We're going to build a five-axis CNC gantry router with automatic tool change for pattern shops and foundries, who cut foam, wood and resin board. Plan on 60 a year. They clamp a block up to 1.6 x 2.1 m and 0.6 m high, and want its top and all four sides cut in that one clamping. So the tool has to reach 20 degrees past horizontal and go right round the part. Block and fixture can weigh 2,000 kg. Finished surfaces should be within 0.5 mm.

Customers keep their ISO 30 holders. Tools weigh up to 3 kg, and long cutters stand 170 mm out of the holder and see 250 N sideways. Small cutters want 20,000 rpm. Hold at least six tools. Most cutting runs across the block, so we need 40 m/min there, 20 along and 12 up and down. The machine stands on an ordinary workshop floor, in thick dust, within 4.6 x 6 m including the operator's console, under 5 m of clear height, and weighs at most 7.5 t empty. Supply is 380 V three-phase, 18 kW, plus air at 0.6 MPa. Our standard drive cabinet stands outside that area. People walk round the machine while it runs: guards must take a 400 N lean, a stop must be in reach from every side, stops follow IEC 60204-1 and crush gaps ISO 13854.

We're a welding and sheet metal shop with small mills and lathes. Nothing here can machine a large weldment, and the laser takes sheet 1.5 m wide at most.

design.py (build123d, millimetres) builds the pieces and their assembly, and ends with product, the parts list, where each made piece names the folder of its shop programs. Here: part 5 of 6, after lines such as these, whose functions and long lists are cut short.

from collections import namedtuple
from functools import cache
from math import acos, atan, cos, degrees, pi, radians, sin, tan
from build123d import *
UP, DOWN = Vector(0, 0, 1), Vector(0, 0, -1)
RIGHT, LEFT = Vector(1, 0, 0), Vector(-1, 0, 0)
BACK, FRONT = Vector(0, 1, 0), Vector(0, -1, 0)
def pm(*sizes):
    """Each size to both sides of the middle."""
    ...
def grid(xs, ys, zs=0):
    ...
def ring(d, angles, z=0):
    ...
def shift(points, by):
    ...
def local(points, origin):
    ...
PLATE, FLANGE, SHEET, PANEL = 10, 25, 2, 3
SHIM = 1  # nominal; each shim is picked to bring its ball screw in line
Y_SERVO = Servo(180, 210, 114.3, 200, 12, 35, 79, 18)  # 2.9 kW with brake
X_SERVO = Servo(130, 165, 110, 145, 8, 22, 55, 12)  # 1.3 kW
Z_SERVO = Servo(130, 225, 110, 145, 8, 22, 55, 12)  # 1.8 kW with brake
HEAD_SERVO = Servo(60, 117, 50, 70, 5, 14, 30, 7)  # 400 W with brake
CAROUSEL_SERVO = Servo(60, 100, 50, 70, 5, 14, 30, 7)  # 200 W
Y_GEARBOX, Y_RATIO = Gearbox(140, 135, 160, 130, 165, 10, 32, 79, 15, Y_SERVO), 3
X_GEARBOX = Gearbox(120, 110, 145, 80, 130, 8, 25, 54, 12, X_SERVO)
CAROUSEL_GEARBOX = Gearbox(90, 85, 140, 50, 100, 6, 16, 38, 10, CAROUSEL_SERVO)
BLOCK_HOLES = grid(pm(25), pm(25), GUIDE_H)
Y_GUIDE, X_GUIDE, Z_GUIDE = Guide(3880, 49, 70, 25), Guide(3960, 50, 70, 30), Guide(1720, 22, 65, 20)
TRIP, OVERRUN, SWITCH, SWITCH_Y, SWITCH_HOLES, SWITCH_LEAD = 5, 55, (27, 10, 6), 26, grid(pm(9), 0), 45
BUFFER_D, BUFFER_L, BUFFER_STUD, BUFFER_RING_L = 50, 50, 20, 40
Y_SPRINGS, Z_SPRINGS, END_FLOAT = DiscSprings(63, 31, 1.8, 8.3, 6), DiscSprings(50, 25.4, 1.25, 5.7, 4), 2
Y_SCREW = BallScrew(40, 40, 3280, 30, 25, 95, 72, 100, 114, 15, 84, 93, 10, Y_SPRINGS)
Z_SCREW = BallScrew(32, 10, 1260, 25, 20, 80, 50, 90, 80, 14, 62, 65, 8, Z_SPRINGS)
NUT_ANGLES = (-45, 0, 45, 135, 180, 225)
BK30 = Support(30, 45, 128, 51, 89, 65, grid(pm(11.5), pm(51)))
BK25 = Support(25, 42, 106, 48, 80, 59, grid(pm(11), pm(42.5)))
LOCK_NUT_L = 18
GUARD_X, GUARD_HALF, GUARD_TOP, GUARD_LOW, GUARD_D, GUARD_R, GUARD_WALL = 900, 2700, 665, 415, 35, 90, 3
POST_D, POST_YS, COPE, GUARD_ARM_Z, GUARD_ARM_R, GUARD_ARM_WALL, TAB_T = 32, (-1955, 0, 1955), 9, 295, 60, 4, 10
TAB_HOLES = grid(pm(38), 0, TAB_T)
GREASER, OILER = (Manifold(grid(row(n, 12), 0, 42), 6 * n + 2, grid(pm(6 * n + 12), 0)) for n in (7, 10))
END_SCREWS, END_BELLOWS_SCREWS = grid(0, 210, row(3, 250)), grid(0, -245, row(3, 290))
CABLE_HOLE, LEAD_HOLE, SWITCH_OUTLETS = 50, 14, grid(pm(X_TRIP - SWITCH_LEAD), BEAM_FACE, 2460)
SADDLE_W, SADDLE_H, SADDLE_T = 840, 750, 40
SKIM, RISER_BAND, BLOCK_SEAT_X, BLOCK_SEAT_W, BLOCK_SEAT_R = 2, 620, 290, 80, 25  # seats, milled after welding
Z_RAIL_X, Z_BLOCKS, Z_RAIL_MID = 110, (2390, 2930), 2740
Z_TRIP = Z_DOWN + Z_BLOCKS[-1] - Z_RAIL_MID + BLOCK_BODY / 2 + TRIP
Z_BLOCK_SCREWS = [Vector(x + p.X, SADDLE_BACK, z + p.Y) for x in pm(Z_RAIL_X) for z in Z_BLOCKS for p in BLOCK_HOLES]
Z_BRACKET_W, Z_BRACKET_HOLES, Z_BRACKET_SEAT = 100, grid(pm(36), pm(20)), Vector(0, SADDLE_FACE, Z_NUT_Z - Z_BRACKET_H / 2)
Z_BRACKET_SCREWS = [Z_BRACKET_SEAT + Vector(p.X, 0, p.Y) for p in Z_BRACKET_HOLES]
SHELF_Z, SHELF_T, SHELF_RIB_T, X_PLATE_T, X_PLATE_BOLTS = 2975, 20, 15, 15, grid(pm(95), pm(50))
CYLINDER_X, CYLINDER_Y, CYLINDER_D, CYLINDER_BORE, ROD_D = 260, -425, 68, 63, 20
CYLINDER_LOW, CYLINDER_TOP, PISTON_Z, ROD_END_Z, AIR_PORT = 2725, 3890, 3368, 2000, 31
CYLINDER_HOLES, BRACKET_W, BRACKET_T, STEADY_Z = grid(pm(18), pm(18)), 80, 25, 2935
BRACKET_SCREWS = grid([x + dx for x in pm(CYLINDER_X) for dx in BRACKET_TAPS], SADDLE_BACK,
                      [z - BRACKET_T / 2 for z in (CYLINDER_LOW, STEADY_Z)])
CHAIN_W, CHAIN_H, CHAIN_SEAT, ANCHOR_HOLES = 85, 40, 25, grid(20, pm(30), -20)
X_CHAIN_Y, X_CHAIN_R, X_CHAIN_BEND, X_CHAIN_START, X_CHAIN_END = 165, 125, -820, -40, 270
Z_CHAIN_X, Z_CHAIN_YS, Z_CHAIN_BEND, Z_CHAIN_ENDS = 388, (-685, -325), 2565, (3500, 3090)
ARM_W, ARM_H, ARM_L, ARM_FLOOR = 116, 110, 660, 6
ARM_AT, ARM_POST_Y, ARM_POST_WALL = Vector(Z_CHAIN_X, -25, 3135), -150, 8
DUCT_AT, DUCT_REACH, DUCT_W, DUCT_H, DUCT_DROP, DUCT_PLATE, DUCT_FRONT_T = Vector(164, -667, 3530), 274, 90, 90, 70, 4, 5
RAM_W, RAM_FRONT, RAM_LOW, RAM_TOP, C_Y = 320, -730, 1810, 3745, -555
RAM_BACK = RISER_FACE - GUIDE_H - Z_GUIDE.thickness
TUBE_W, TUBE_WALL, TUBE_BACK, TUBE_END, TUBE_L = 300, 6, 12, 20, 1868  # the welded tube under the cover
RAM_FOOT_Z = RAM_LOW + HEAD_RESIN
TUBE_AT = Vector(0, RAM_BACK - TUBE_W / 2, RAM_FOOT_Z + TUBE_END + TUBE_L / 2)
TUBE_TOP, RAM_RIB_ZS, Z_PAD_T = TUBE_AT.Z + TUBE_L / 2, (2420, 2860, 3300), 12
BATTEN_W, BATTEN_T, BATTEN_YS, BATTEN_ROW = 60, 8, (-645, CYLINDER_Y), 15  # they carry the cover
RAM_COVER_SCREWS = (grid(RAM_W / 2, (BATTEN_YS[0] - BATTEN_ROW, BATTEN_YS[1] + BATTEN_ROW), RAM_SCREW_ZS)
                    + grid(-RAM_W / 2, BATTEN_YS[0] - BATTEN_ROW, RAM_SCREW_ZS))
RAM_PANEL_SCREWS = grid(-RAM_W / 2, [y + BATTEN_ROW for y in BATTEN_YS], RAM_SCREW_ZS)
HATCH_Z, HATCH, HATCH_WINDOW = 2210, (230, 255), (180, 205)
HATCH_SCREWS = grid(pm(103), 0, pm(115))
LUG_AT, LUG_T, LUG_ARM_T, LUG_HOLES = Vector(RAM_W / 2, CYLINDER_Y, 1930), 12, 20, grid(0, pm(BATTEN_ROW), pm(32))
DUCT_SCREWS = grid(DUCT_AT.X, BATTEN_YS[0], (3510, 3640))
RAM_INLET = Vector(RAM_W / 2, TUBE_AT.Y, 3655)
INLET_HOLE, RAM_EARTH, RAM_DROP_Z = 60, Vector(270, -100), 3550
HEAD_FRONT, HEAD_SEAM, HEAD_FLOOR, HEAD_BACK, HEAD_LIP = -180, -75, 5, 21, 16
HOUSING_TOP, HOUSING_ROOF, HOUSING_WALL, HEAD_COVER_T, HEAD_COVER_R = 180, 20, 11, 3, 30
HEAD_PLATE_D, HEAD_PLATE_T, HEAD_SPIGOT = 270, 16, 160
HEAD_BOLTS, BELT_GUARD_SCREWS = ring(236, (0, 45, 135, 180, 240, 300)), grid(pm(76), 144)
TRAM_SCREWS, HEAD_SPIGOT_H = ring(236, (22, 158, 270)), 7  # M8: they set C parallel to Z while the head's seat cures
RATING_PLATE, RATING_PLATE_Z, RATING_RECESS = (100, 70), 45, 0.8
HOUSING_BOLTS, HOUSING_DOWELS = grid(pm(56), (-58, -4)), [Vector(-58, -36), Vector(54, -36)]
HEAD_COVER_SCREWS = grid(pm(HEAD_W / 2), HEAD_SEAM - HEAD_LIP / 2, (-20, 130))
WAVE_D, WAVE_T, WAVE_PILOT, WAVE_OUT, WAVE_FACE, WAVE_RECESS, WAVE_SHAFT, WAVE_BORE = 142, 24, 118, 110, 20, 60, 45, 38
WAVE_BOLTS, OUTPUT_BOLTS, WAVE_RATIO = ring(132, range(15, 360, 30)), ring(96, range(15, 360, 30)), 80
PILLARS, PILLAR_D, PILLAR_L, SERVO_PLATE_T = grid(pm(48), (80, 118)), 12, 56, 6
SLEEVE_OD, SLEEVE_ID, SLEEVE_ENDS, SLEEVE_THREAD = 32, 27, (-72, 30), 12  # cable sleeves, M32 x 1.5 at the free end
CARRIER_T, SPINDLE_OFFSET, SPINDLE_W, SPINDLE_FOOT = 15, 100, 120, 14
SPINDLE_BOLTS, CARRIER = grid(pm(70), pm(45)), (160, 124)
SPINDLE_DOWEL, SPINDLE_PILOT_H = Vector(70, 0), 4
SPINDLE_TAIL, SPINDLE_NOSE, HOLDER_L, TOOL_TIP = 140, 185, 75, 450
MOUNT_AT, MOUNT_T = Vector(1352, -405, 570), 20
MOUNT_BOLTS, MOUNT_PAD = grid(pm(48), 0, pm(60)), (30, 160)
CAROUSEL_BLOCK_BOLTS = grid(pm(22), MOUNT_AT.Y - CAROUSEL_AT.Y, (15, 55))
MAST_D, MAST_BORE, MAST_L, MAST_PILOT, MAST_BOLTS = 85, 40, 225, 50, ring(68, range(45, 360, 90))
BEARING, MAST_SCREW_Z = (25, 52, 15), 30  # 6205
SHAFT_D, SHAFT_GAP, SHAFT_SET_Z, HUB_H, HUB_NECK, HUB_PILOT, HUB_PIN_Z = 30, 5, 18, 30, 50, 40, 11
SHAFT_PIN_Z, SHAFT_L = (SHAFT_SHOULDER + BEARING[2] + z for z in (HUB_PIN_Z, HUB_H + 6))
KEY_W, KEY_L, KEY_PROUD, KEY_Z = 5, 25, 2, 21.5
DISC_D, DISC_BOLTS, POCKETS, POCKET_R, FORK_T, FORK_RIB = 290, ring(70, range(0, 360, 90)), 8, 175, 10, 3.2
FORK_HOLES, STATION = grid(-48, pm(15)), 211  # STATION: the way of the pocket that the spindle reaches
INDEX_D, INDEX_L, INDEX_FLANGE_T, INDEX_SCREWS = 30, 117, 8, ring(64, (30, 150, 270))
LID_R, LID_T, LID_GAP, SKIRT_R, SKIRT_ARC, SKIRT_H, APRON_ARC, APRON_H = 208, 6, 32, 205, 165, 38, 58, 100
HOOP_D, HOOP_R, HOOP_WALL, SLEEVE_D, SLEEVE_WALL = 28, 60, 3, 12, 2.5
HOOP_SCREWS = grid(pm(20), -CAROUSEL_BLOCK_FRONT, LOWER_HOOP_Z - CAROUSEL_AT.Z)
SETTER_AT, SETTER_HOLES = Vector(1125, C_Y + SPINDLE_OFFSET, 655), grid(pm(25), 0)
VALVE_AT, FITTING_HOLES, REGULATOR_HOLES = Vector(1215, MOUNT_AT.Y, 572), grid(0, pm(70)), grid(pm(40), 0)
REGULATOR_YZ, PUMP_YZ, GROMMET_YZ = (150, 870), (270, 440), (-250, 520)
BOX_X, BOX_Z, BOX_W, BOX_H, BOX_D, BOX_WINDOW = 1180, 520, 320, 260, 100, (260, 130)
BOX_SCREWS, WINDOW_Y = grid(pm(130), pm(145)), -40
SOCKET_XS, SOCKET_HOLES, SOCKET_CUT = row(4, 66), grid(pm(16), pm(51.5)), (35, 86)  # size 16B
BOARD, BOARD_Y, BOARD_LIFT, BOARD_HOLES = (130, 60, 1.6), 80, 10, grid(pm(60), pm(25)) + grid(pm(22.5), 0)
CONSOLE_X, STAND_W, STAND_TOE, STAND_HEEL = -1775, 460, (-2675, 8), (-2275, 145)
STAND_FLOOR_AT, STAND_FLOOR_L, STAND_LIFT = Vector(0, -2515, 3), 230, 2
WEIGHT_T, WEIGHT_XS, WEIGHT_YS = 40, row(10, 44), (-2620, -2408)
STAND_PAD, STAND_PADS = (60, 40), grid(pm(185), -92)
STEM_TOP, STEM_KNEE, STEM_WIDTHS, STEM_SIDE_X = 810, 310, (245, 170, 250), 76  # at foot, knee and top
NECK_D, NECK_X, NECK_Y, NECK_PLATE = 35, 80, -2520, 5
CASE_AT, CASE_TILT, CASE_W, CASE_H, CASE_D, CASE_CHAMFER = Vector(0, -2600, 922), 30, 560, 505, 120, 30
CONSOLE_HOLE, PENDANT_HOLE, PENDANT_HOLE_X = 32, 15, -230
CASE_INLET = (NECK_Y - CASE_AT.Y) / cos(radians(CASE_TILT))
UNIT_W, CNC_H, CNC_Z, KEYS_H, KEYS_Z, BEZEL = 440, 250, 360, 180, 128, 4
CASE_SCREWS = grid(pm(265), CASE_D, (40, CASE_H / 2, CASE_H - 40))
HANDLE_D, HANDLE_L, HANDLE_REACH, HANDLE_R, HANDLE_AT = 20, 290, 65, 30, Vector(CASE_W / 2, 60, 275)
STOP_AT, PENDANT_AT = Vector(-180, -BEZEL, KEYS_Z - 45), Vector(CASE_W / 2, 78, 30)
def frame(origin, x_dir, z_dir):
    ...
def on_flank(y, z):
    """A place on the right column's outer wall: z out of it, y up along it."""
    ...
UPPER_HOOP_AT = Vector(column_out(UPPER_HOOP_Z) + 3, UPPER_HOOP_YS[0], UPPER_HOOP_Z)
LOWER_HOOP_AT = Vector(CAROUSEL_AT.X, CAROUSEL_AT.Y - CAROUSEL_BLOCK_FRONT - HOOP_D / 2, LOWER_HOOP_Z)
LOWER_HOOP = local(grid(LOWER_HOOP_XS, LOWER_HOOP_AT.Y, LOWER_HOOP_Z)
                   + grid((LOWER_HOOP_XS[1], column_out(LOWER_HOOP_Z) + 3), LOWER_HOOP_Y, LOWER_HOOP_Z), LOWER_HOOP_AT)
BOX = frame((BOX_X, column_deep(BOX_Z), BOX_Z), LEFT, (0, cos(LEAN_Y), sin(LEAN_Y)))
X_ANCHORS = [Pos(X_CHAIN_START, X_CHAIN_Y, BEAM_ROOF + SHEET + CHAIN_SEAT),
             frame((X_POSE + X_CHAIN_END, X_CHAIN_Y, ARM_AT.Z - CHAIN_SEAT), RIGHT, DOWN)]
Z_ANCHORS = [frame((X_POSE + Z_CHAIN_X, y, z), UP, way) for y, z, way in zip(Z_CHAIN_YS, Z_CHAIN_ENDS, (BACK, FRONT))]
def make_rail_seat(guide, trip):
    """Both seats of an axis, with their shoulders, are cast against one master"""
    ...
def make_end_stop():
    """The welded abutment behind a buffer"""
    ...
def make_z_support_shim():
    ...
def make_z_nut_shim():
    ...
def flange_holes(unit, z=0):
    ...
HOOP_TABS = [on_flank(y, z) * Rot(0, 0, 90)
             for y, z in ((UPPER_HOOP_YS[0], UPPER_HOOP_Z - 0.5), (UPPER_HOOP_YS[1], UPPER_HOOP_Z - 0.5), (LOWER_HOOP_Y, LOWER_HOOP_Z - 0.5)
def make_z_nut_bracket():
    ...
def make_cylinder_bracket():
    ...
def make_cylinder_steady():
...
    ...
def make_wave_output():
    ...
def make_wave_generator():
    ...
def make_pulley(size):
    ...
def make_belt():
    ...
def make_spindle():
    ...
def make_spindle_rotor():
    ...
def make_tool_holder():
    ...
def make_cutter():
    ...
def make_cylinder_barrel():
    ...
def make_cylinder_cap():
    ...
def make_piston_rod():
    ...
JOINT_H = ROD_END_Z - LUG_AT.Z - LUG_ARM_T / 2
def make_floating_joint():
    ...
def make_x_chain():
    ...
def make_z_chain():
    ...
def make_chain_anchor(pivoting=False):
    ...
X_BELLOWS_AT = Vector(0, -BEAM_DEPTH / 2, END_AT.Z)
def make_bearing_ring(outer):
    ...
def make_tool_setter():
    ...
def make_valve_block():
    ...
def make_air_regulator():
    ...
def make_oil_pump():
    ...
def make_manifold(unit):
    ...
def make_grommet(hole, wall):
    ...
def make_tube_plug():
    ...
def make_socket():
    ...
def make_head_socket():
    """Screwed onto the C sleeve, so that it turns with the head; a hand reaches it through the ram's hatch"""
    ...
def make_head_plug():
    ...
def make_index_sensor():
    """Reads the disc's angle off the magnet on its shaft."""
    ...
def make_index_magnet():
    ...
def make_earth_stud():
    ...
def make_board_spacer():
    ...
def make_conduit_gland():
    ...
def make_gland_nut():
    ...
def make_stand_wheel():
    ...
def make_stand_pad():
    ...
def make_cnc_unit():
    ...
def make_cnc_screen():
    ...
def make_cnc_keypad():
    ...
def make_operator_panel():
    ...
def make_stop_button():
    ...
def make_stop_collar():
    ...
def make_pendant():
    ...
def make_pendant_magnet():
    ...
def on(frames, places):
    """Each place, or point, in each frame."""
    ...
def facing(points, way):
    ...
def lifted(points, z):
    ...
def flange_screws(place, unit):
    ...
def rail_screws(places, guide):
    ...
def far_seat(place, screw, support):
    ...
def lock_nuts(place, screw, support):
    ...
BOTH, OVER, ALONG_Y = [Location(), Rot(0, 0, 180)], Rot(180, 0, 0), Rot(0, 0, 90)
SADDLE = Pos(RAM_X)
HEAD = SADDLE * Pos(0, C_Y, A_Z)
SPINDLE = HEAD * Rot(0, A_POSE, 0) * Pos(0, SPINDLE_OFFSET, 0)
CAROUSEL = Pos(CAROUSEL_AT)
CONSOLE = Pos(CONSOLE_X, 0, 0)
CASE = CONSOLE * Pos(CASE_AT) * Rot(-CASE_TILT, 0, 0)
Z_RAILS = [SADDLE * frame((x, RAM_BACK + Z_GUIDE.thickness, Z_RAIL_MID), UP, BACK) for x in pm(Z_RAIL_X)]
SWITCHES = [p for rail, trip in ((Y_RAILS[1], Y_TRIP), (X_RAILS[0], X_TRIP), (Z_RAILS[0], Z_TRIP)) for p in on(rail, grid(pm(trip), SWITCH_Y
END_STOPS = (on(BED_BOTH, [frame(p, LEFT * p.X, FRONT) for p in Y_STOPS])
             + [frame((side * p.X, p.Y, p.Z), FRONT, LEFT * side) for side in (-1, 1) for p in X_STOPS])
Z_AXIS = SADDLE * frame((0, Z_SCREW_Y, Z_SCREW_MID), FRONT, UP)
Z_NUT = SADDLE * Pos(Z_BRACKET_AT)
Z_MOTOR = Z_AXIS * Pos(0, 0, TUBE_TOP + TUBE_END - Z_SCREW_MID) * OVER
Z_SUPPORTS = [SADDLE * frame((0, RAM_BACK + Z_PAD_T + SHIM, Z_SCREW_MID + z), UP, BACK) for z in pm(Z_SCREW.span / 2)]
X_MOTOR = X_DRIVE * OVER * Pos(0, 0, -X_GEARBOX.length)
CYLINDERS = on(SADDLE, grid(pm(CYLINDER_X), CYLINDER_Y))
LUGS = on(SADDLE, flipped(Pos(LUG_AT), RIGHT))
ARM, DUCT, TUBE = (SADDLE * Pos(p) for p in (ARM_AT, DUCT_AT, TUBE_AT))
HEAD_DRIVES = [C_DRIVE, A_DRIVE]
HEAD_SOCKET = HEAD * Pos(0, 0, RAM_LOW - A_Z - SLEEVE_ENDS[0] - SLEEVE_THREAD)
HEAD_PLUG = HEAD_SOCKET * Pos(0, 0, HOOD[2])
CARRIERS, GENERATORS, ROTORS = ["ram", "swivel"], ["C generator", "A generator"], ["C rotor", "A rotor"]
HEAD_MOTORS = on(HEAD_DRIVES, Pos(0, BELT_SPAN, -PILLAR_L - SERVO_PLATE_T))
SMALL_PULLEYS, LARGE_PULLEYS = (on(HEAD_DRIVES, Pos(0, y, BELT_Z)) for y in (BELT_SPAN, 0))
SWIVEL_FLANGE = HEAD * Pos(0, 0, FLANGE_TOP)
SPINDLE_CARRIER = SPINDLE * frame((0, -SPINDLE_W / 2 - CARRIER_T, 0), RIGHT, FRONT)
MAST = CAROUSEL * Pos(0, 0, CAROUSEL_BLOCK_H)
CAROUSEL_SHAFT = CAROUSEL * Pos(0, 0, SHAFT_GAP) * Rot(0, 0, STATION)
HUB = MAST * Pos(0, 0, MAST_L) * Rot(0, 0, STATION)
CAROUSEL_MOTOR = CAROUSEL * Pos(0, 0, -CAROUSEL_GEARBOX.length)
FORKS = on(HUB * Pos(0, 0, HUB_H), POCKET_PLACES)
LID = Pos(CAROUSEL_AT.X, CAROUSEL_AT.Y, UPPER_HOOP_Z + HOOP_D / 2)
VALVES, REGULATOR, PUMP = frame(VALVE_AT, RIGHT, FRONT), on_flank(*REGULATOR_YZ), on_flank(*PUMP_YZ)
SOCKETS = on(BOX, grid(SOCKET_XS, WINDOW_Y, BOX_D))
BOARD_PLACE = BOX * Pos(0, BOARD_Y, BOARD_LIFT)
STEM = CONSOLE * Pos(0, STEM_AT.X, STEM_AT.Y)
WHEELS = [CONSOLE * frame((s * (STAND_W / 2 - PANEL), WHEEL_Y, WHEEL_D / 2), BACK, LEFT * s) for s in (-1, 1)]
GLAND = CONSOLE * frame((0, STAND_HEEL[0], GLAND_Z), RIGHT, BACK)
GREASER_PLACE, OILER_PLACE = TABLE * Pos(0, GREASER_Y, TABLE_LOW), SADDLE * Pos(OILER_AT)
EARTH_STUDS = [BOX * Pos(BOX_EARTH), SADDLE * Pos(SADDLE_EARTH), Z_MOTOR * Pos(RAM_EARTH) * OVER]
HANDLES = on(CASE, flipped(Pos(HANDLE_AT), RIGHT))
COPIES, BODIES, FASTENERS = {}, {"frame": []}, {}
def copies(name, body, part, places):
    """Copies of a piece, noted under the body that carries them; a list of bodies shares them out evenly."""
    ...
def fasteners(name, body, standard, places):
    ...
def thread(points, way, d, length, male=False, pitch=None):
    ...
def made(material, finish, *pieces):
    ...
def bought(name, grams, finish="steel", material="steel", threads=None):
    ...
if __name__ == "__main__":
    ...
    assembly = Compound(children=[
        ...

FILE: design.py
        *copies("X servo", "saddle", make_servo(X_SERVO), X_MOTOR),  # X servo
        *copies("X servo rotor", "X rotor", make_servo_rotor(X_SERVO), X_MOTOR),  # X servo rotor
        *fasteners("X servo screw", "saddle", "ISO4762 M8x25", flange_screws(X_MOTOR, X_SERVO)),  # X servo screw
        *copies("Oil manifold", "saddle", make_manifold(OILER), OILER_PLACE),  # Oil manifold
        *fasteners("Manifold screw", ["table", "saddle"], "ISO7380 M6x12", on(GREASER_PLACE, lifted(GREASER.holes, 4)) + on(OILER_PLACE, lifted(OILER.holes, 4))),  # Manifold screw
        *copies("Arm post", "saddle", make_arm_post(), SADDLE * Pos(ARM_AT.X, ARM_POST_Y, SHELF_Z + SHELF_T)),  # Arm post
        *copies("Arm floor", "saddle", make_arm_floor(), ARM),  # Arm floor
        *copies("Arm wall", "saddle", make_arm_wall(), on(ARM, grid(pm((ARM_W - PANEL) / 2), 0))),  # Arm wall
        *copies("Arm end", "saddle", make_arm_end(), on(ARM, grid(0, pm((ARM_L - PANEL) / 2)))),  # Arm end
        *copies("Arm lug", "saddle", make_arm_lug(), SADDLE * Pos(CHAIN_LUG_AT)),  # Arm lug
        *copies("X cable chain", "saddle", make_x_chain(), frame((X_CHAIN_BEND, X_CHAIN_Y, X_ANCHORS[0].position.Z + X_CHAIN_R), RIGHT, FRONT)),  # X cable chain
        *copies("Z cable chain", "saddle", make_z_chain(), SADDLE * frame((Z_CHAIN_X, sum(Z_CHAIN_YS) / 2, Z_CHAIN_BEND), BACK, RIGHT)),  # Z cable chain
        *copies("X chain anchor", ["frame", "saddle"], make_chain_anchor(pivoting=True), X_ANCHORS),  # X chain anchor
        *copies("Z chain anchor", ["ram", "saddle"], make_chain_anchor(), Z_ANCHORS),  # Z chain anchor
        *fasteners("Tray anchor screw", "frame", "ISO10642 M5x12", on(X_ANCHORS[0], ANCHOR_HOLES)),  # Tray anchor screw
        *fasteners("Anchor screw", ["saddle", "ram", "saddle"], "ISO10642 M5x10", on(X_ANCHORS[1:] + Z_ANCHORS, ANCHOR_HOLES)),  # Anchor screw
        *copies("Cylinder bracket", "saddle", make_cylinder_bracket(), on(CYLINDERS, Pos(0, 0, CYLINDER_LOW))),  # Cylinder bracket
        *copies("Cylinder steady", "saddle", make_cylinder_steady(), on(CYLINDERS, Pos(0, 0, STEADY_Z))),  # Cylinder steady
        *fasteners("Cylinder bracket screw", "saddle", "ISO4762 M10x100", on(SADDLE, facing(BRACKET_SCREWS, BACK))),  # Cylinder bracket screw
        *copies("Balance cylinder", "saddle", make_cylinder_barrel(), on(CYLINDERS, Pos(0, 0, CYLINDER_LOW))),  # Balance cylinder
        *copies("Cylinder cap", "saddle", make_cylinder_cap(), on(CYLINDERS, Pos(0, 0, CYLINDER_TOP))),  # Cylinder cap
        *fasteners("Cylinder screw", "saddle", "ISO4762 M8x40", on(CYLINDERS, facing(lifted(CYLINDER_HOLES, CYLINDER_LOW - BRACKET_T), DOWN))),  # Cylinder screw
        *copies("Piston rod", "ram", make_piston_rod(), on(CYLINDERS, Pos(0, 0, ROD_END_Z))),  # Piston rod
        *copies("Floating joint", "ram", make_floating_joint(), on(CYLINDERS, Pos(0, 0, ROD_END_Z - JOINT_H))),  # Floating joint
        *fasteners("Rod nut", "ram", "ISO7040 M16", on(CYLINDERS, Pos(0, 0, LUG_AT.Z - LUG_ARM_T / 2) * OVER)),  # Rod nut
        *copies("Rod lug plate", "ram", make_rod_lug_plate(), LUGS),  # Rod lug plate
        *copies("Rod lug", "ram", make_rod_lug(), on(LUGS, Pos(CYLINDER_X - LUG_AT.X, 0, 0))),  # Rod lug
        *fasteners("Rod lug screw", "ram", "ISO4762 M6x20", on(LUGS, facing(shift(LUG_HOLES, RIGHT * LUG_T), RIGHT))),  # Rod lug screw
        *copies("Ram back", "ram", make_ram_back(), TUBE * Pos(0, TUBE_W / 2, 0)),  # Ram back
        *copies("Ram front", "ram", make_ram_front(), TUBE * Pos(0, -TUBE_W / 2, 0)),  # Ram front
        *copies("Ram side", "ram", make_ram_side(), on(TUBE, grid(pm((TUBE_W - TUBE_WALL) / 2), 0))),  # Ram side
        *copies("Ram rib", "ram", make_ram_rib(), on(SADDLE, grid(0, TUBE_AT.Y, RAM_RIB_ZS))),  # Ram rib
        *copies("Ram batten", "ram", make_ram_batten(), on(SADDLE, grid(pm((TUBE_W + BATTEN_T) / 2), BATTEN_YS, TUBE_AT.Z))),  # Ram batten
        *copies("Ram foot", "ram", make_ram_foot(), SADDLE * Pos(0, C_Y, RAM_FOOT_Z)),  # Ram foot
        *copies("Ram top", "ram", make_ram_top(), Z_MOTOR),  # Ram top
        *copies("Ram cover", "ram", make_ram_cover(), SADDLE * Pos(RAM_COVER_AT)),  # Ram cover
        *copies("Ram side cover", "ram", make_ram_side_cover(), SADDLE * Pos(-RAM_W / 2, RAM_BACK, RAM_LOW)),  # Ram side cover
        *fasteners("Ram cover screw", "ram", "ISO7380 M5x8", [SADDLE * frame(p, UP, RIGHT * p.X) for p in RAM_COVER_SCREWS + RAM_PANEL_SCREWS]),  # Ram cover screw
        *copies("Ram hatch", "ram", make_ram_hatch(), SADDLE * Pos(0, RAM_FRONT, HATCH_Z)),  # Ram hatch
        *copies("Ram grommet", "ram", make_grommet(INLET_HOLE, SHEET), on(SADDLE, facing([RAM_INLET], RIGHT))),  # Ram grommet
        *fasteners("Hatch nut", "ram", "CLINCH M4", on(SADDLE * Pos(0, RAM_FRONT + SHEET, HATCH_Z), facing(HATCH_SCREWS, BACK))),  # Hatch nut
        *fasteners("Hatch screw", "ram", "ISO7380 M4x8", on(SADDLE * Pos(0, RAM_FRONT - PANEL, HATCH_Z), facing(HATCH_SCREWS, FRONT))),  # Hatch screw
        *copies("Duct plate", "ram", make_duct_plate(), DUCT),  # Duct plate
        *copies("Duct front", "ram", make_duct_front(), DUCT * Pos(0, 2 - DUCT_W / 2, 0)),  # Duct front
        *copies("Duct back", "ram", make_duct_back(), DUCT * Pos(0, DUCT_W / 2 - 2 + PANEL, 0)),  # Duct back
        *copies("Duct floor", "ram", make_duct_floor(), DUCT),  # Duct floor
        *copies("Duct end", "ram", make_duct_end(), DUCT * Pos(DUCT_REACH, 0, 0)),  # Duct end
        *fasteners("Duct screw", "ram", "ISO7380 M6x12", on(SADDLE, facing(DUCT_SCREWS, RIGHT))),  # Duct screw
        *copies("Z rail strip", "ram", make_z_rail_strip(), Z_RAILS),  # Z rail strip
        *copies("Z rail seat", "ram", make_rail_seat(Z_GUIDE, Z_TRIP), Z_RAILS),  # Z rail seat
        *copies("Z rail", "ram", make_rail(Z_GUIDE), Z_RAILS),  # Z rail
        *fasteners("Z rail screw", "ram", "ISO4762 M8x35", rail_screws(Z_RAILS, Z_GUIDE)),  # Z rail screw
        *copies("Z block", "saddle", make_runner_block(), on(Z_RAILS, grid([z - Z_RAIL_MID for z in Z_BLOCKS], 0))),  # Z block
        *fasteners("Z block screw", "saddle", "ISO4762 M8x90", on(SADDLE, facing(Z_BLOCK_SCREWS, BACK))),  # Z block screw
        *copies("End stop", "frame", make_end_stop(), END_STOPS),  # End stop
        *copies("Buffer", "frame", make_buffer(), END_STOPS),  # Buffer
        *copies("Z buffer", "ram", make_buffer_ring(), on([Z_AXIS, Z_AXIS * OVER], DOWN * ((Z_SCREW.span - BK25.length) / 2))),  # Z buffer
        *copies("Limit switch", ["frame", "frame", "ram"], make_limit_switch(), SWITCHES),  # Limit switch
        *fasteners("Limit switch screw", ["frame", "frame", "ram"], "ISO10642 M3x16", on(SWITCHES, lifted(SWITCH_HOLES, SWITCH[2]))),  # Limit switch screw
        *copies("Z support pad", "ram", make_z_support_pad(), on(Z_SUPPORTS, DOWN * SHIM)),  # Z support pad
        *copies("Z support shim", "ram", make_z_support_shim(), on(Z_SUPPORTS, DOWN * SHIM)),  # Z support shim
        *copies("Z bearing support", "ram", make_support(BK25), Z_SUPPORTS),  # Z bearing support
        *fasteners("Z support screw", "ram", "ISO4762 M10x70", on(Z_SUPPORTS, lifted(BK25.holes, BK25.seat))),  # Z support screw
        *copies("Z ball screw", "Z screw", make_ball_screw(Z_SCREW, BK25), Z_AXIS),  # Z ball screw
        *copies("Z lock nut", "Z screw", make_lock_nut(BK25), lock_nuts(Z_AXIS, Z_SCREW, BK25)),  # Z lock nut
        *copies("Z disc springs", "Z screw", make_disc_springs(Z_SPRINGS), far_seat(Z_AXIS, Z_SCREW, BK25)),  # Z disc springs
        *copies("Z coupling", "Z screw", make_coupling(65, 68, Z_SCREW, Z_SERVO), Z_MOTOR * Pos(0, 0, Z_SERVO.reach + 3) * OVER),  # Z coupling
        *copies("Z servo", "ram", make_servo(Z_SERVO), Z_MOTOR),  # Z servo
        *copies("Z servo rotor", "Z screw", make_servo_rotor(Z_SERVO), Z_MOTOR),  # Z servo rotor
        *fasteners("Z servo screw", "ram", "ISO4762 M8x25", flange_screws(Z_MOTOR, Z_SERVO)),  # Z servo screw
        *copies("Z ball nut", "saddle", make_ball_nut(Z_SCREW), Z_NUT),  # Z ball nut
        *copies("Z nut bracket", "saddle", make_z_nut_bracket(), Z_NUT),  # Z nut bracket
        *fasteners("Z nut screw", "saddle", "ISO4762 M8x25", on(Z_NUT, ring(Z_SCREW.circle, NUT_ANGLES, Z_SCREW.rim))),  # Z nut screw
        *copies("Z nut shim", "saddle", make_z_nut_shim(), SADDLE * frame(Z_BRACKET_SEAT, RIGHT, FRONT)),  # Z nut shim
        *fasteners("Z bracket screw", "saddle", "ISO4762 M10x55", on(SADDLE, facing(shift(Z_BRACKET_SCREWS, BACK * (SADDLE_T - SKIM)), BACK))),  # Z bracket screw
        *copies("Head plate", "ram", make_head_plate(), SADDLE * Pos(0, C_Y, RAM_LOW)),  # Head plate
        *fasteners("Head plate screw", "ram", "ISO4762 M10x35", on(SADDLE * Pos(0, C_Y, RAM_LOW - HEAD_PLATE_T), facing(HEAD_BOLTS, DOWN))),  # Head plate screw
        *fasteners("Tram screw", "ram", "ISO4026 M8x16", on(SADDLE * Pos(0, C_Y, RAM_FOOT_Z - 16), facing(TRAM_SCREWS, DOWN))),  # Tram screw
        *copies("Head seat", "ram", make_head_seat(), SADDLE * Pos(0, C_Y, RAM_LOW)),  # Head seat
        *copies("Belt guard", "ram", make_belt_guard(), SADDLE * Pos(0, C_Y, RAM_FOOT_Z)),  # Belt guard
        *fasteners("Belt guard screw", "ram", "ISO7380 M5x8", on(SADDLE * Pos(0, C_Y, RAM_FOOT_Z - SHEET), facing(BELT_GUARD_SCREWS, DOWN))),  # Belt guard screw
        *copies("Reducer housing", CARRIERS, make_wave_housing(), HEAD_DRIVES),  # Reducer housing
        *copies("Reducer output", ["swivel", "tilt"], make_wave_output(), HEAD_DRIVES),  # Reducer output
        *copies("Wave generator", GENERATORS, make_wave_generator(), HEAD_DRIVES),  # Wave generator
        *fasteners("Reducer screw", CARRIERS, "ISO4762 M5x35", on(HEAD_DRIVES, facing(lifted(WAVE_BOLTS, -WAVE_T), DOWN))),  # Reducer screw
        *copies("Large pulley", GENERATORS, make_pulley(1), LARGE_PULLEYS),  # Large pulley
        *copies("Small pulley", ROTORS, make_pulley(0), SMALL_PULLEYS),  # Small pulley
        *fasteners("Pulley set screw", GENERATORS, "ISO4026 M4x8", on(LARGE_PULLEYS, facing([(-WAVE_SHAFT / 2 - 8, 0, 0)], LEFT))),  # Pulley set screw
        *fasteners("Pulley set screw", ROTORS, "ISO4026 M4x8", on(SMALL_PULLEYS, facing([(-HEAD_SERVO.shaft / 2 - 8, 0, 0)], LEFT))),  # Pulley set screw
        *copies("Head belt", CARRIERS, make_belt(), LARGE_PULLEYS),  # Head belt
        *copies("Servo pillar", CARRIERS, make_servo_pillar(), on(HEAD_DRIVES, lifted(PILLARS, -PILLAR_L))),  # Servo pillar
        *copies("Servo plate", CARRIERS, make_servo_plate(), HEAD_MOTORS),  # Servo plate
        *fasteners("Pillar screw", CARRIERS, "ISO4762 M5x70", on(HEAD_DRIVES, facing(lifted(PILLARS, -PILLAR_L - SERVO_PLATE_T), DOWN))),  # Pillar screw
        *copies("Head servo", CARRIERS, make_servo(HEAD_SERVO), HEAD_MOTORS),  # Head servo
        *copies("Head servo rotor", ROTORS, make_servo_rotor(HEAD_SERVO), HEAD_MOTORS),  # Head servo rotor
        *fasteners("Head servo screw", CARRIERS, "ISO4762 M5x12", flange_screws(HEAD_MOTORS, HEAD_SERVO)),  # Head servo screw
        *copies("Swivel flange", "swivel", make_swivel_flange(), SWIVEL_FLANGE),  # Swivel flange
        *copies("Cable sleeve", ["swivel", "tilt"], make_cable_sleeve(), HEAD_DRIVES),  # Cable sleeve

        *copies("Head socket", "swivel", make_head_socket(), HEAD_SOCKET),  # Head socket
        *copies("Head plug", "swivel", make_head_plug(), HEAD_PLUG),  # Head plug
        *fasteners("Swivel flange screw", "swivel", "ISO4762 M5x30", on(SWIVEL_FLANGE, facing(lifted(OUTPUT_BOLTS, -FLANGE_GRIP), DOWN))),  # Swivel flange screw
        *copies("Head housing", "swivel", make_head_housing(), HEAD),  # Head housing
        *fasteners("Housing screw", "swivel", "ISO4762 M8x35", on(HEAD, facing(lifted(HOUSING_BOLTS, HOUSING_TOP - HOUSING_ROOF), DOWN))),  # Housing screw
        *fasteners("Housing dowel", "swivel", "ISO2338 6x24", on(HEAD, lifted(HOUSING_DOWELS, HOUSING_TOP - 10))),  # Housing dowel
        *copies("Head cover", "swivel", make_head_cover(), HEAD),  # Head cover
        *copies("Rating plate", "swivel", make_rating_plate(), HEAD * Pos(0, HEAD_FRONT + RATING_RECESS, RATING_PLATE_Z)),  # Rating plate
        *fasteners("Head cover screw", "swivel", "ISO7380 M4x10", [HEAD * frame(p, UP, RIGHT * p.X) for p in HEAD_COVER_SCREWS]),  # Head cover screw
        *copies("Spindle carrier", "tilt", make_spindle_carrier(), SPINDLE_CARRIER),  # Spindle carrier
        *fasteners("Carrier screw", "tilt", "ISO4762 M5x16", on(SPINDLE_CARRIER, facing(lifted(OUTPUT_BOLTS, -CARRIER_GRIP), DOWN))),  # Carrier screw
        *fasteners("Spindle dowel", "tilt", "ISO2338 6x24", SPINDLE_CARRIER * Pos(SPINDLE_DOWEL + DOWN * (CARRIER_T + 10))),  # Spindle dowel
        *copies("Spindle motor", "tilt", make_spindle(), SPINDLE),  # Spindle motor
        *fasteners("Spindle screw", "tilt", "ISO4762 M8x25", on(SPINDLE_CARRIER, facing(lifted(SPINDLE_BOLTS, -CARRIER_T - SPINDLE_FOOT), DOWN))),  # Spindle screw
        *copies("Spindle rotor", "spindle", make_spindle_rotor(), SPINDLE * Pos(0, 0, -SPINDLE_NOSE)),  # Spindle rotor
        *copies("Tool holder", "spindle", make_tool_holder(), SPINDLE * Pos(0, 0, -SPINDLE_NOSE)),  # Tool holder
        *copies("Cutter", "spindle", make_cutter(), SPINDLE * Pos(0, 0, -TOOL_TIP)),  # Cutter
        *copies("Mount pad", "frame", make_mount_pad(), [MOUNT_AT + Vector(p.X, MOUNT_T) for p in MOUNT_BOLTS[::2]]),  # Mount pad
        *copies("Carousel mount", "frame", make_carousel_mount(), MOUNT_AT),  # Carousel mount
        *fasteners("Mount bolt", "frame", "ISO4017 M12x35", facing(shift(MOUNT_BOLTS, MOUNT_AT), FRONT)),  # Mount bolt
        *copies("Setter shelf", "frame", make_setter_shelf(), SETTER_AT),  # Setter shelf
        *copies("Tool setter", "frame", make_tool_setter(), SETTER_AT),  # Tool setter
        *fasteners("Setter screw", "frame", "ISO4762 M4x12", shift(SETTER_HOLES, SETTER_AT + UP * 6)),  # Setter screw
        *copies("Carousel block", "frame", make_carousel_block(), CAROUSEL),  # Carousel block
        *fasteners("Carousel block screw", "frame", "ISO4762 M8x30", on(CAROUSEL, facing(shift(CAROUSEL_BLOCK_BOLTS, BACK * MOUNT_T), BACK))),  # Carousel block screw
        *copies("Carousel mast", "frame", make_carousel_mast(), MAST),  # Carousel mast
        *fasteners("Mast screw", "frame", "ISO4762 M6x50", on(CAROUSEL, facing(lifted(MAST_BOLTS, MAST_SCREW_Z), DOWN))),  # Mast screw
        *copies("Bearing outer ring", "frame", make_bearing_ring(True), MAST * Pos(0, 0, MAST_L - BEARING[2])),  # Bearing outer ring
        *copies("Bearing inner ring", "carousel", make_bearing_ring(False), MAST * Pos(0, 0, MAST_L - BEARING[2])),  # Bearing inner ring
        *copies("Carousel gearbox", "frame", make_gearbox(CAROUSEL_GEARBOX), CAROUSEL),  # Carousel gearbox
        *copies("Carousel gearbox output", "carousel", make_gearbox_output(CAROUSEL_GEARBOX, sliding=True), CAROUSEL * Rot(0, 0, STATION)),  # Carousel gearbox output
        *copies("Carousel gearbox input", "carousel rotor", make_gearbox_input(CAROUSEL_GEARBOX), CAROUSEL),  # Carousel gearbox input
        *fasteners("Input clamp screw", "carousel rotor", "ISO4762 M5x16", on(CAROUSEL, facing([clamp_screw(CAROUSEL_GEARBOX)], BACK))),  # Input clamp screw
        *fasteners("Carousel gearbox screw", "frame", "ISO4762 M6x20", flange_screws(CAROUSEL, CAROUSEL_GEARBOX)),  # Carousel gearbox screw
        *copies("Carousel servo", "frame", make_servo(CAROUSEL_SERVO), CAROUSEL_MOTOR),  # Carousel servo
        *copies("Carousel servo rotor", "carousel rotor", make_servo_rotor(CAROUSEL_SERVO), CAROUSEL_MOTOR),  # Carousel servo rotor
        *fasteners("Carousel servo screw", "frame", "ISO4762 M5x16", flange_screws(CAROUSEL_MOTOR, CAROUSEL_SERVO)),  # Carousel servo screw
        *copies("Carousel shaft", "carousel", make_carousel_shaft(), CAROUSEL_SHAFT),  # Carousel shaft
        *fasteners("Shaft set screw", "carousel", "ISO4026 M6x6", on(CAROUSEL_SHAFT, facing([(CAROUSEL_GEARBOX.shaft / 2 + KEY_PROUD + 6, 0, SHAFT_SET_Z)], RIGHT))),  # Shaft set screw
        *copies("Carousel hub", "carousel", make_carousel_hub(), HUB),  # Carousel hub
        *fasteners("Hub pin", "carousel", "ISO2338 6x50", on(HUB, facing([(-HUB_NECK / 2, 0, HUB_PIN_Z)], RIGHT))),  # Hub pin
        *copies("Carousel disc", "carousel", make_carousel_disc(), HUB * Pos(0, 0, HUB_H)),  # Carousel disc
        *fasteners("Disc screw", "carousel", "ISO4762 M6x20", on(HUB, lifted(DISC_BOLTS, HUB_H + PLATE))),  # Disc screw
        *copies("Tool fork", "carousel", make_tool_fork(), FORKS),  # Tool fork
        *fasteners("Fork screw", "carousel", "ISO4762 M5x20", on(FORKS, lifted(FORK_HOLES, FORK_T))),  # Fork screw
        *copies("Carousel lid", "frame", make_carousel_lid(), LID),  # Carousel lid
        *copies("Index sensor", "frame", make_index_sensor(), LID),  # Index sensor
        *fasteners("Index sensor screw", "frame", "ISO4762 M5x12", on(LID, lifted(INDEX_SCREWS, LID_T))),  # Index sensor screw
        *copies("Index magnet", "carousel", make_index_magnet(), CAROUSEL_SHAFT * Pos(0, 0, SHAFT_L)),  # Index magnet
        *copies("Carousel skirt", "frame", make_carousel_skirt(), LID * Rot(0, 0, STATION + LID_GAP)),  # Carousel skirt
        *copies("Upper hoop", "frame", make_upper_hoop(), UPPER_HOOP_AT),  # Upper hoop
        *copies("Lower hoop", "frame", make_lower_hoop(), LOWER_HOOP_AT),  # Lower hoop
        *copies("Hoop sleeve", "frame", make_hoop_sleeve(), on(CAROUSEL, facing(HOOP_SCREWS, FRONT))),  # Hoop sleeve
        *copies("Hoop plug", "frame", make_tube_plug(), facing([LOWER_HOOP_AT + LOWER_HOOP[0]], LEFT)),  # Hoop plug
        *copies("Hoop tab", "frame", make_hoop_tab(), HOOP_TABS),  # Hoop tab
        *fasteners("Hoop tab screw", "frame", "ISO4762 M8x20", on(HOOP_TABS, TAB_HOLES)),  # Hoop tab screw
        *fasteners("Hoop screw", "frame", "ISO4762 M6x40", on(CAROUSEL, facing(shift(HOOP_SCREWS, FRONT * HOOP_D), FRONT))),  # Hoop screw
        *copies("Valve block", "frame", make_valve_block(), VALVES),  # Valve block
        *copies("Air regulator", "frame", make_air_regulator(), REGULATOR),  # Air regulator
        *copies("Oil pump", "frame", make_oil_pump(), PUMP),  # Oil pump
        *fasteners("Fitting screw", "frame", "ISO7380 M6x12", on([VALVES, PUMP], lifted(FITTING_HOLES, 4)) + on(REGULATOR, lifted(REGULATOR_HOLES, 4))),  # Fitting screw
        *copies("Column grommet", "frame", make_grommet(CABLE_HOLE, PLATE), on_flank(*GROMMET_YZ)),  # Column grommet
        *copies("Connector box", "frame", make_connector_box(), BOX),  # Connector box
        *copies("Connector box end", "frame", make_connector_box_end(), on(BOX, grid(pm((BOX_W + SHEET) / 2), 0))),  # Connector box end
        *fasteners("Box screw", "frame", "ISO7380 M6x12", on(BOX, lifted(BOX_SCREWS, SHEET))),  # Box screw
        *copies("Machine connector", "frame", make_socket(), SOCKETS),  # Machine connector
        *fasteners("Connector nut", "frame", "CLINCH M4", on(SOCKETS, facing(lifted(SOCKET_HOLES, -SHEET), DOWN))),  # Connector nut
        *fasteners("Connector screw", "frame", "ISO7380 M4x10", on(SOCKETS, lifted(SOCKET_HOLES, 4))),  # Connector screw
        *copies("Earth stud", ["frame", "saddle", "ram"], make_earth_stud(), EARTH_STUDS),  # Earth stud
        *copies("Sensor board", "frame", make_sensor_board(), BOARD_PLACE),  # Sensor board
        *copies("Board spacer", "frame", make_board_spacer(), on(BOARD_PLACE, lifted(BOARD_HOLES, -BOARD_LIFT))),  # Board spacer
        *fasteners("Board screw", "frame", "ISO4762 M3x20", on(BOARD_PLACE, lifted(BOARD_HOLES, BOARD[2]))),  # Board screw
        *copies("Stand top", "frame", make_stand_top(), CONSOLE * Pos(0, STAND_HEEL[0], 0)),  # Stand top
        *copies("Stand side", "frame", make_stand_side(), on(CONSOLE, grid(pm((STAND_W - PANEL) / 2), STAND_HEEL[0]))),  # Stand side
        *copies("Stand floor", "frame", make_stand_floor(), CONSOLE * Pos(STAND_FLOOR_AT)),  # Stand floor
        *copies("Stand weight", "frame", make_stand_weight(), on(CONSOLE * Pos(STAND_FLOOR_AT), grid(WEIGHT_XS, 0, PLATE))),  # Stand weight
        *copies("Stand pad", "frame", make_stand_pad(), on(CONSOLE * Pos(STAND_FLOOR_AT), STAND_PADS)),  # Stand pad
        *copies("Stand wheel", "frame", make_stand_wheel(), WHEELS),  # Stand wheel
        *fasteners("Wheel nut", "frame", "ISO7040 M8", on(WHEELS, Pos(0, 0, -PANEL) * OVER)),  # Wheel nut
        *copies("Conduit gland", "frame", make_conduit_gland(), GLAND),  # Conduit gland
        *copies("Gland nut", "frame", make_gland_nut(), GLAND * Pos(0, 0, -PANEL) * OVER),  # Gland nut
        *copies("Stem front", "frame", make_stem_front(), STEM),  # Stem front
        *copies("Stem back", "frame", make_stem_back(), STEM),  # Stem back
        *copies("Stem side", "frame", make_stem_side(), on(STEM, grid(pm(STEM_SIDE_X), 0))),  # Stem side
        *copies("Stem cap", "frame", make_stem_cap(), CONSOLE * Pos(0, NECK_Y, STEM_TOP)),  # Stem cap
        *copies("Console neck", "frame", make_console_neck(), on(CONSOLE, grid(pm(NECK_X), NECK_Y, STEM_TOP + NECK_PLATE))),  # Console neck
        *copies("Console case", "frame", make_console_case(), CASE),  # Console case
        *copies("Console floor", "frame", make_console_floor(), CASE),  # Console floor
        *copies("Console roof", "frame", make_console_roof(), CASE * Pos(0, 0, CASE_H - SHEET)),  # Console roof
        *copies("Console grommet", "frame", make_grommet(CONSOLE_HOLE, NECK_PLATE), [CONSOLE * Pos(0, NECK_Y, STEM_TOP + NECK_PLATE), CASE * Pos(0, CASE_INLET, 0) * OVER]),  # Console grommet
        *copies("Pendant grommet", "frame", make_grommet(PENDANT_HOLE, NECK_PLATE), CASE * Pos(PENDANT_HOLE_X, CASE_INLET, 0) * OVER),  # Pendant grommet
        *copies("Console back", "frame", make_console_back(), CASE * Pos(0, CASE_D, 0)),  # Console back
        *fasteners("Console back nut", "frame", "CLINCH M4", on(CASE, facing(shift(CASE_SCREWS, FRONT * SHEET), FRONT))),  # Console back nut
        *fasteners("Console back screw", "frame", "ISO7380 M4x8", on(CASE, facing(shift(CASE_SCREWS, BACK * SHEET), BACK))),  # Console back screw
        *copies("Console handle", "frame", make_console_handle(), HANDLES),  # Console handle
        *fasteners("Handle screw", "frame", "ISO7380 M6x12", on(HANDLES, facing(grid(-SHEET, 0, pm(HANDLE_L / 2)), LEFT))),  # Handle screw
        *copies("CNC controller", "frame", make_cnc_unit(), CASE * Pos(0, 0, CNC_Z)),  # CNC controller
        *copies("CNC screen", "frame", make_cnc_screen(), CASE * Pos(0, 0, CNC_Z)),  # CNC screen
        *copies("CNC keypad", "frame", make_cnc_keypad(), CASE * Pos(0, 0, CNC_Z)),  # CNC keypad
        *copies("Operator panel", "frame", make_operator_panel(), CASE * Pos(0, 0, KEYS_Z)),  # Operator panel
        *copies("Emergency stop button", "frame", make_stop_button(), on(CASE, facing([STOP_AT], FRONT))),  # Emergency stop button
        *copies("Stop collar", "frame", make_stop_collar(), on(CASE, facing([STOP_AT], FRONT))),  # Stop collar
        *fasteners("Panel nut", "frame", "CLINCH M4", on(CASE, facing(unit_holes(CNC_H, CNC_Z, SHEET) + unit_holes(KEYS_H, KEYS_Z, SHEET), BACK))),  # Panel nut
        *fasteners("Panel screw", "frame", "ISO7380 M4x10", on(CASE, facing(unit_holes(CNC_H, CNC_Z, -BEZEL) + unit_holes(KEYS_H, KEYS_Z, -BEZEL), FRONT))),  # Panel screw
        *copies("Pendant magnet", "frame", make_pendant_magnet(), CASE * Pos(PENDANT_AT)),  # Pendant magnet
        *copies("Handwheel pendant", "frame", make_pendant(), CASE * Pos(PENDANT_AT)),  # Handwheel pendant
    ])

    GREY, DARK, YELLOW, RED = "#5d7083 paint", "#1d232b paint", "#f2b01e paint", "#d5301f paint"
    SLATE, BLACK, BRASS, EARTH = "#37475a paint", "black plastic", "#d9b36a paint", "green plastic"
    STEEL, SHEET_STEEL, ALUMINIUM = "mild steel S235", "steel DC01", "aluminium 6061-T6"
    GUIDES = {axis: f"profile rail HGR35 x {guide.length} with HGH35CA blocks" for axis, guide in zip("YXZ", (Y_GUIDE, X_GUIDE, Z_GUIDE))}
    SERVOS = {
        "Y servo": ("AC servo motor 400 V 2.9 kW 18.6 N m 3000 rpm max, 180 flange, absolute encoder, spring brake 43 N m", 15500, 4000),
        "X servo": ("AC servo motor 400 V 1.3 kW 8.3 N m 3000 rpm max, 130 flange, absolute encoder", 5600, 1900),
        "Z servo": ("AC servo motor 400 V 1.8 kW 11.5 N m 1500 rpm, 130 flange, absolute encoder, spring brake 19 N m", 8300, 2700),
        "Head servo": ("AC servo motor 230 V 400 W 1.27 N m 3000 rpm, 60 flange, absolute encoder, spring brake 1.5 N m", 1150, 350),
        "Carousel servo": ("AC servo motor 230 V 200 W 0.64 N m 3000 rpm, 60 flange, absolute encoder", 750, 250)}
    Y_SET, Z_SET = "ball screw 40 x 40 with flanged nut, ends machined", "ball screw 32 x 10 with flanged nut, ends machined"
    RACK_SET, X_REDUCER, CAROUSEL_REDUCER = "rack and pinion set, module 2, 30 teeth, hardened and ground", "planetary gearbox 120, 10:1", "planetary gearbox 90, 50:1"
    Y_REDUCER, BRUSH = "planetary gearbox 140, 3:1, low backlash", "felt oil brush with holder and 4 mm inlet"
    HEAD_CONNECTOR = "heavy-duty modular connector, size 16B, keyed, 500 V, with earth: 40 A, 16 A, screened and air modules"
    INDEX = "contactless magnetic angle sensor 24 V, 4 to 20 mA"
    WAVE = "strain wave reducer SHG-32-80-2UH, hollow shaft, crossed-roller bearing, lip seals"
    MOTOR_SPINDLE = "motor spindle 380 V 9 kW 7.2 N m 24000 rpm, ISO 30 drawbar, air cooled, with encoder and thermal switch"
    AIR_CYLINDER, CNC, KEYS = "air cylinder 63 x 1075, round body", "five-axis CNC controller 24 V 30 W, 10.4 inch", "machine operator panel 24 V"
    X_CHAIN = "cable drag chain 32 x 69, R125, 41 links, with both pivoting end brackets"
    Z_CHAIN = "cable drag chain 32 x 69, R180, 37 links, with both end brackets"
    ROPE_PULLEY = "corner pulley for 3 mm pull wire, sheave 35, with becket, on a stud M6 x 35 of class 8.8"
    CAST_ON = {"Y rail seat": "Y rail strip", "X rail seat": "X rail strip", "Z rail seat": "Z rail strip", "Rack seat": "Rack strip",
               "Runner seat": "Table runner", "Column grout": "Column pad", "Beam grout": "Column flange", "Head seat": "Ram foot"}
    PIECES = {
        **made(STEEL, GREY, "Base tube", "Base brace", "Base tie", "Base cap", "Column pad", "Bed seat", "Foot plate", "Foot rib",
               "Bed side", "Bed cross member", "Bed leg", "Leg cap", "Bed lug", "Bed end plate", "Y support pad", "Y motor plate",
               "Table runner", "Table bearer", "Bearer cap", "Table drive plate", "Bellows plate", "Table side", "Table end",
               "Table long rib", "Table cross rib", "Table ledge", "Ledge cap", "Column sole", "Column face", "Column back",
               "Column inner wall", "Right flank", "Left flank", "Lower diaphragm", "Middle diaphragm", "Upper diaphragm",
               "Inner gusset", "Outer gusset", "Inner gusset face", "Outer gusset face", "Column flange", "Mount pad", "Beam tube",
               "Beam rib", "Beam pad", "Beam end plate", "Saddle plate", "Saddle shelf", "Shelf rib", "Saddle riser", "Arm post",
               "Arm floor", "Arm lug", "Ram back", "Ram front", "Ram side", "Ram rib", "Ram batten", "Ram foot", "Ram top",
               "Z support pad", "Duct plate", "Duct front", "Y rail strip", "X rail strip", "Z rail strip", "Rack strip",
               "End stop", "Saddle striker"),
        **made(SHEET_STEEL, GREY, "Front nose", "Rear nose", "Nose cheek", "Nose top", "Bed cover", "Hose hanger", "Chain tray",
               "Arm wall", "Arm end", "Ram cover", "Ram side cover", "Ram hatch", "Duct back",
               "Duct floor", "Duct end", "Belt guard", "Connector box", "Connector box end", "Rack cover"),
        **made(SHEET_STEEL, "#b9c6d0 paint", "Beam end cover"),
        **made(STEEL, "#71848c paint", "Table deck"),
        **made(SHEET_STEEL, SLATE, "Stand top", "Stand side", "Stem front", "Stem back", "Stem side", "Console case", "Console roof", "Console back"),
        **made(STEEL, SLATE, "Stand floor", "Stand weight", "Stem cap", "Console neck", "Console floor"),
        **made(STEEL, YELLOW, "Guard loop", "Guard post", "Guard arm", "Guard tab", "Upper hoop", "Lower hoop", "Hoop tab", "Hoop sleeve", "Carousel lid"),
        **made(SHEET_STEEL, YELLOW, "Carousel skirt"),
        **made(STEEL, DARK, "Carousel mount", "Setter shelf", "Console handle", "Rod lug plate", "Rod lug"),
        **made(STEEL, "blackened steel", "Y nut bracket", "Z nut bracket", "X motor plate", "Cylinder bracket", "Cylinder steady", "Servo plate"),
        **made("galvanised steel DX51D", "zinc steel", "Hose trough", "Y support shim", "Y nut shim", "Z support shim", "Z nut shim"),
        **made("steel C45", "blackened steel", "Carousel shaft"),
        **made(ALUMINIUM, "#3c4854 paint", "Head plate", "Swivel flange", "Head housing", "Spindle carrier"),
        **made(ALUMINIUM, DARK, "Carousel block"),
        **made(ALUMINIUM, BRASS, "Carousel mast"),
        **made(ALUMINIUM, "aluminium", "Servo pillar", "Carousel hub", "Carousel disc", "Cable sleeve", "Rating plate"),
        **made("acetal (POM)", "white plastic", "Tool fork"),
        **made("PA12", RED, "Head cover"),
        **made("FR4", "green plastic", "Sensor board"),
        **FASTENERS,  # every screw, eye bolt and pulley stud without a locking nut is set in medium thread lock
        **{piece: bought("steel-filled epoxy levelling compound, 1.6 g/cm3, 160 MPa", round(0.0016 * COPIES[piece][0].volume), "#4d5a66 plastic", "resin")
           for piece in CAST_ON},
        **{f"{axis} rail": bought(GUIDES[axis], 6.3 * guide.length) for axis, guide in zip("YXZ", (Y_GUIDE, X_GUIDE, Z_GUIDE))},
        **{f"{axis} block": bought(name, 1450, threads=thread(BLOCK_HOLES, DOWN, 8, 13)) for axis, name in GUIDES.items()},
        **{piece: bought(name, case, "black paint") for piece, (name, case, _) in SERVOS.items()},
        **{f"{piece} rotor": bought(name, rotor) for piece, (name, _, rotor) in SERVOS.items()},
        **{f"{axis} ball screw": bought(name, grams, threads=[t for s in (-1, 1) for t in thread(
            [UP * (s * (screw.span + support.length) / 2)], UP * s, screw.journal, LOCK_NUT_L + 2 + (s < 0) * screw.springs.fitted, True, 1.5)])
           for axis, name, grams, screw, support in (("Y", Y_SET, 29000, Y_SCREW, BK30), ("Z", Z_SET, 7300, Z_SCREW, BK25))},
        **{f"{axis} lock nut": bought(f"bearing lock nut M{s.bore}x1.5", 110, "blackened steel", threads=thread([(0, 0, 0)], UP, s.bore, LOCK_NUT_L, pitch=1.5))
           for axis, s in (("Y", BK30), ("Z", BK25))},
        "Y ball nut": bought(Y_SET, 2600), "Z ball nut": bought(Z_SET, 1050),
        **{f"{axis} disc springs": bought(f"two disc springs DIN 2093 C{pair.d} in series, free {pair.free}, fitted {pair.fitted}", grams, "blackened steel", "spring steel")
           for axis, pair, grams in (("Y", Y_SPRINGS, 66), ("Z", Z_SPRINGS, 28))},
        "Y bearing support": bought("support unit BK30, paired angular-contact bearings 7206", 3300, "blackened steel"),
        "Z bearing support": bought("support unit BK25, paired angular-contact bearings 7205", 2300, "blackened steel"),
        "Y coupling": bought("double disc coupling with clamp hubs 80 x 90, bores 25 and 32, keyed", 1100, "aluminium", "aluminium"),
        "Z coupling": bought("double disc coupling with clamp hubs 65 x 68, bores 20 and 22, keyed", 560, "aluminium", "aluminium"),
        "X rack": bought(RACK_SET, 12300), "X pinion": bought(RACK_SET, 430),
        "Oil brush holder": bought(BRUSH, 45, "aluminium", "aluminium"), "Oil brush felt": bought(BRUSH, 3, "#d8d2c0 rubber", "felt"),
        "Y gearbox": bought(Y_REDUCER, 9800, threads=thread(flange_holes(Y_SERVO, -Y_GEARBOX.length), UP, 12, 16)),
        "Y gearbox output": bought(Y_REDUCER, 2500),
        "Y gearbox input": bought(Y_REDUCER, 1900, threads=thread([clamp_screw(Y_GEARBOX) + FRONT * 5.5], FRONT, 5, 14)),
        "X gearbox": bought(X_REDUCER, 5200, threads=thread(flange_holes(X_SERVO, -X_GEARBOX.length), UP, 8, 16)),
        "X gearbox output": bought(X_REDUCER, 1500),
        "X gearbox input": bought(X_REDUCER, 900, threads=thread([clamp_screw(X_GEARBOX) + FRONT * 5.5], FRONT, 5, 14)),
        "Carousel gearbox": bought(CAROUSEL_REDUCER, 2900, BRASS, threads=thread(flange_holes(CAROUSEL_SERVO, -CAROUSEL_GEARBOX.length), UP, 5, 16)),
        "Carousel gearbox output": bought(CAROUSEL_REDUCER, 800),
        "Carousel gearbox input": bought(CAROUSEL_REDUCER, 450, threads=thread([clamp_screw(CAROUSEL_GEARBOX) + FRONT * 5.5], FRONT, 5, 14)),
        "Reducer housing": bought(WAVE, 1400), "Wave generator": bought(WAVE, 600),
        "Reducer output": bought(WAVE, 1100, threads=thread(lifted(OUTPUT_BOLTS, WAVE_FACE), DOWN, 5, 10)),
        "Large pulley": bought("toothed pulley HTD 5M, 48 teeth, bore 45, keyed", 130, "aluminium", "aluminium", thread([LEFT * (WAVE_SHAFT / 2)], LEFT, 4, 13)),
        "Small pulley": bought("toothed pulley HTD 5M, 24 teeth, bore 14, keyed", 45, "aluminium", "aluminium", thread([LEFT * (HEAD_SERVO.shaft / 2)], LEFT, 4, 9)),
        "Head belt": bought("toothed belt HTD 400-5M-15, 5 mm pitch", 25, "black rubber", "rubber"),
        "Spindle motor": bought(MOTOR_SPINDLE, 12500, DARK, "aluminium"), "Spindle rotor": bought(MOTOR_SPINDLE, 5000),
        "Tool holder": bought("tool holder ISO 30 with ER32 clamping collet and pull stud", 800, "chrome"),
        # The control's tool table holds each tool to its own top speed; only short tools run at the spindle's 24000 rpm.
        "Cutter": bought("long foam end mill 25 x 235, shank 20, 12000 rpm at most", 550),
        "Balance cylinder": bought(AIR_CYLINDER, 3100, "aluminium", "aluminium", thread(CYLINDER_HOLES, UP, 8, 18)),
        "Cylinder cap": bought(AIR_CYLINDER, 450, DARK, "aluminium"),
        "Piston rod": bought(AIR_CYLINDER, 3800, "chrome", threads=thread([(0, 0, 0)], DOWN, 16, 20, True, 1.5)),
        "Floating joint": bought("floating rod joint M16", 420, "blackened steel",
                                 threads=thread([(0, 0, 0)], DOWN, 16, 44, True) + thread([UP * JOINT_H], DOWN, 16, 24, pitch=1.5)),
        "Buffer": bought("polyurethane buffer 50 x 50 on an M10 stud, 150 J", 160, "black rubber", "rubber", thread([(0, 0, 0)], DOWN, 10, BUFFER_STUD, True)),
        "Z buffer": bought("polyurethane buffer ring 50 x 34 x 40", 50, "black rubber", "rubber"),
        "Limit switch": bought("flat inductive proximity switch 24 V, PNP, NC, range 3", 8, BLACK, "PBT-GF30"),
        "Work light": bought("LED machine light 24 V 30 W, IP67", 2200, "#b9c6d0 paint", "aluminium"),
        "Index sensor": bought(INDEX, 190, RED, "aluminium", thread(INDEX_SCREWS, DOWN, 5, INDEX_FLANGE_T)),
        "Index magnet": bought("diametral magnet 15 x 3, NdFeB", 4, "chrome", "neodymium"),
        "Head socket": bought(HEAD_CONNECTOR, 360, "grey paint", "aluminium", thread([(0, 0, 0)], UP, SLEEVE_OD, SLEEVE_THREAD, pitch=1.5)),
        "Head plug": bought(HEAD_CONNECTOR, 380, "grey paint", "aluminium"),
        **{f"{side} bellows": bought(f"pleated way cover with end frames, {side.lower()}", 4500, "#0d0f14 rubber", "fabric",
                                     way and thread(local(END_BELLOWS_SCREWS, (0, X_BELLOWS_AT.Y, 0)), way, 6, 8))
           for side, way in (("Left", RIGHT), ("Right", LEFT), ("Front", None), ("Rear", None))},
        "X cable chain": bought(X_CHAIN, 2700, BLACK, "PA6"), "X chain anchor": bought(X_CHAIN, 70, BLACK, "PA6"),
        "Z cable chain": bought(Z_CHAIN, 2400, BLACK, "PA6"), "Z chain anchor": bought(Z_CHAIN, 70, BLACK, "PA6"),
        "Levelling foot": bought("levelling foot M24 x 95, pad 90", 1100, "blackened steel", threads=thread([UP * 30], UP, 24, 95, True)),
        "Wire eye": bought(f"eye bolt M6 x {POST_D}", 25, "zinc steel", threads=thread([(0, 0, 0)], DOWN, 6, POST_D, True)),
        "Corner pulley": bought(ROPE_PULLEY, 42, "zinc steel", threads=thread([(0, 0, 0)], DOWN, 6, GUARD_D, True)),
        "Corner sheave": bought(ROPE_PULLEY, 7, "white plastic", "PA6"),
        "Rope stop switch": bought("two-sided pull-wire emergency stop switch with rope tensioners, 2 NC", 450, YELLOW, "aluminium"),
        "Bearing outer ring": {"bought": "BEARING 6205"}, "Bearing inner ring": {"bought": "BEARING 6205"},
        "Tool setter": bought("tool length setter 24 V", 350, "chrome"),
        "Valve block": bought("block of three solenoid air valves 24 V 2 W", 420, "#737a88 paint", "aluminium"),
        "Air regulator": bought("air filter and high-relief regulator G1/2 with check valve", 700, "black paint", "aluminium"),
        "Oil pump": bought("central lubrication pump 24 V 20 W, 1 litre, with level switch", 1900, "#e6dcc0 plastic", "PA6"),
        "Oil manifold": bought("oil manifold with ten metering valves", 520, "brass", "brass"),
        "Grease distributor": bought("progressive grease distributor with seven outlets", 390, "zinc steel"),
        "Grease nipple": bought("bulkhead grease nipple M8, 90 degrees", 20, "zinc steel", threads=thread([(0, 0, 0)], UP, 8, 16, True)),
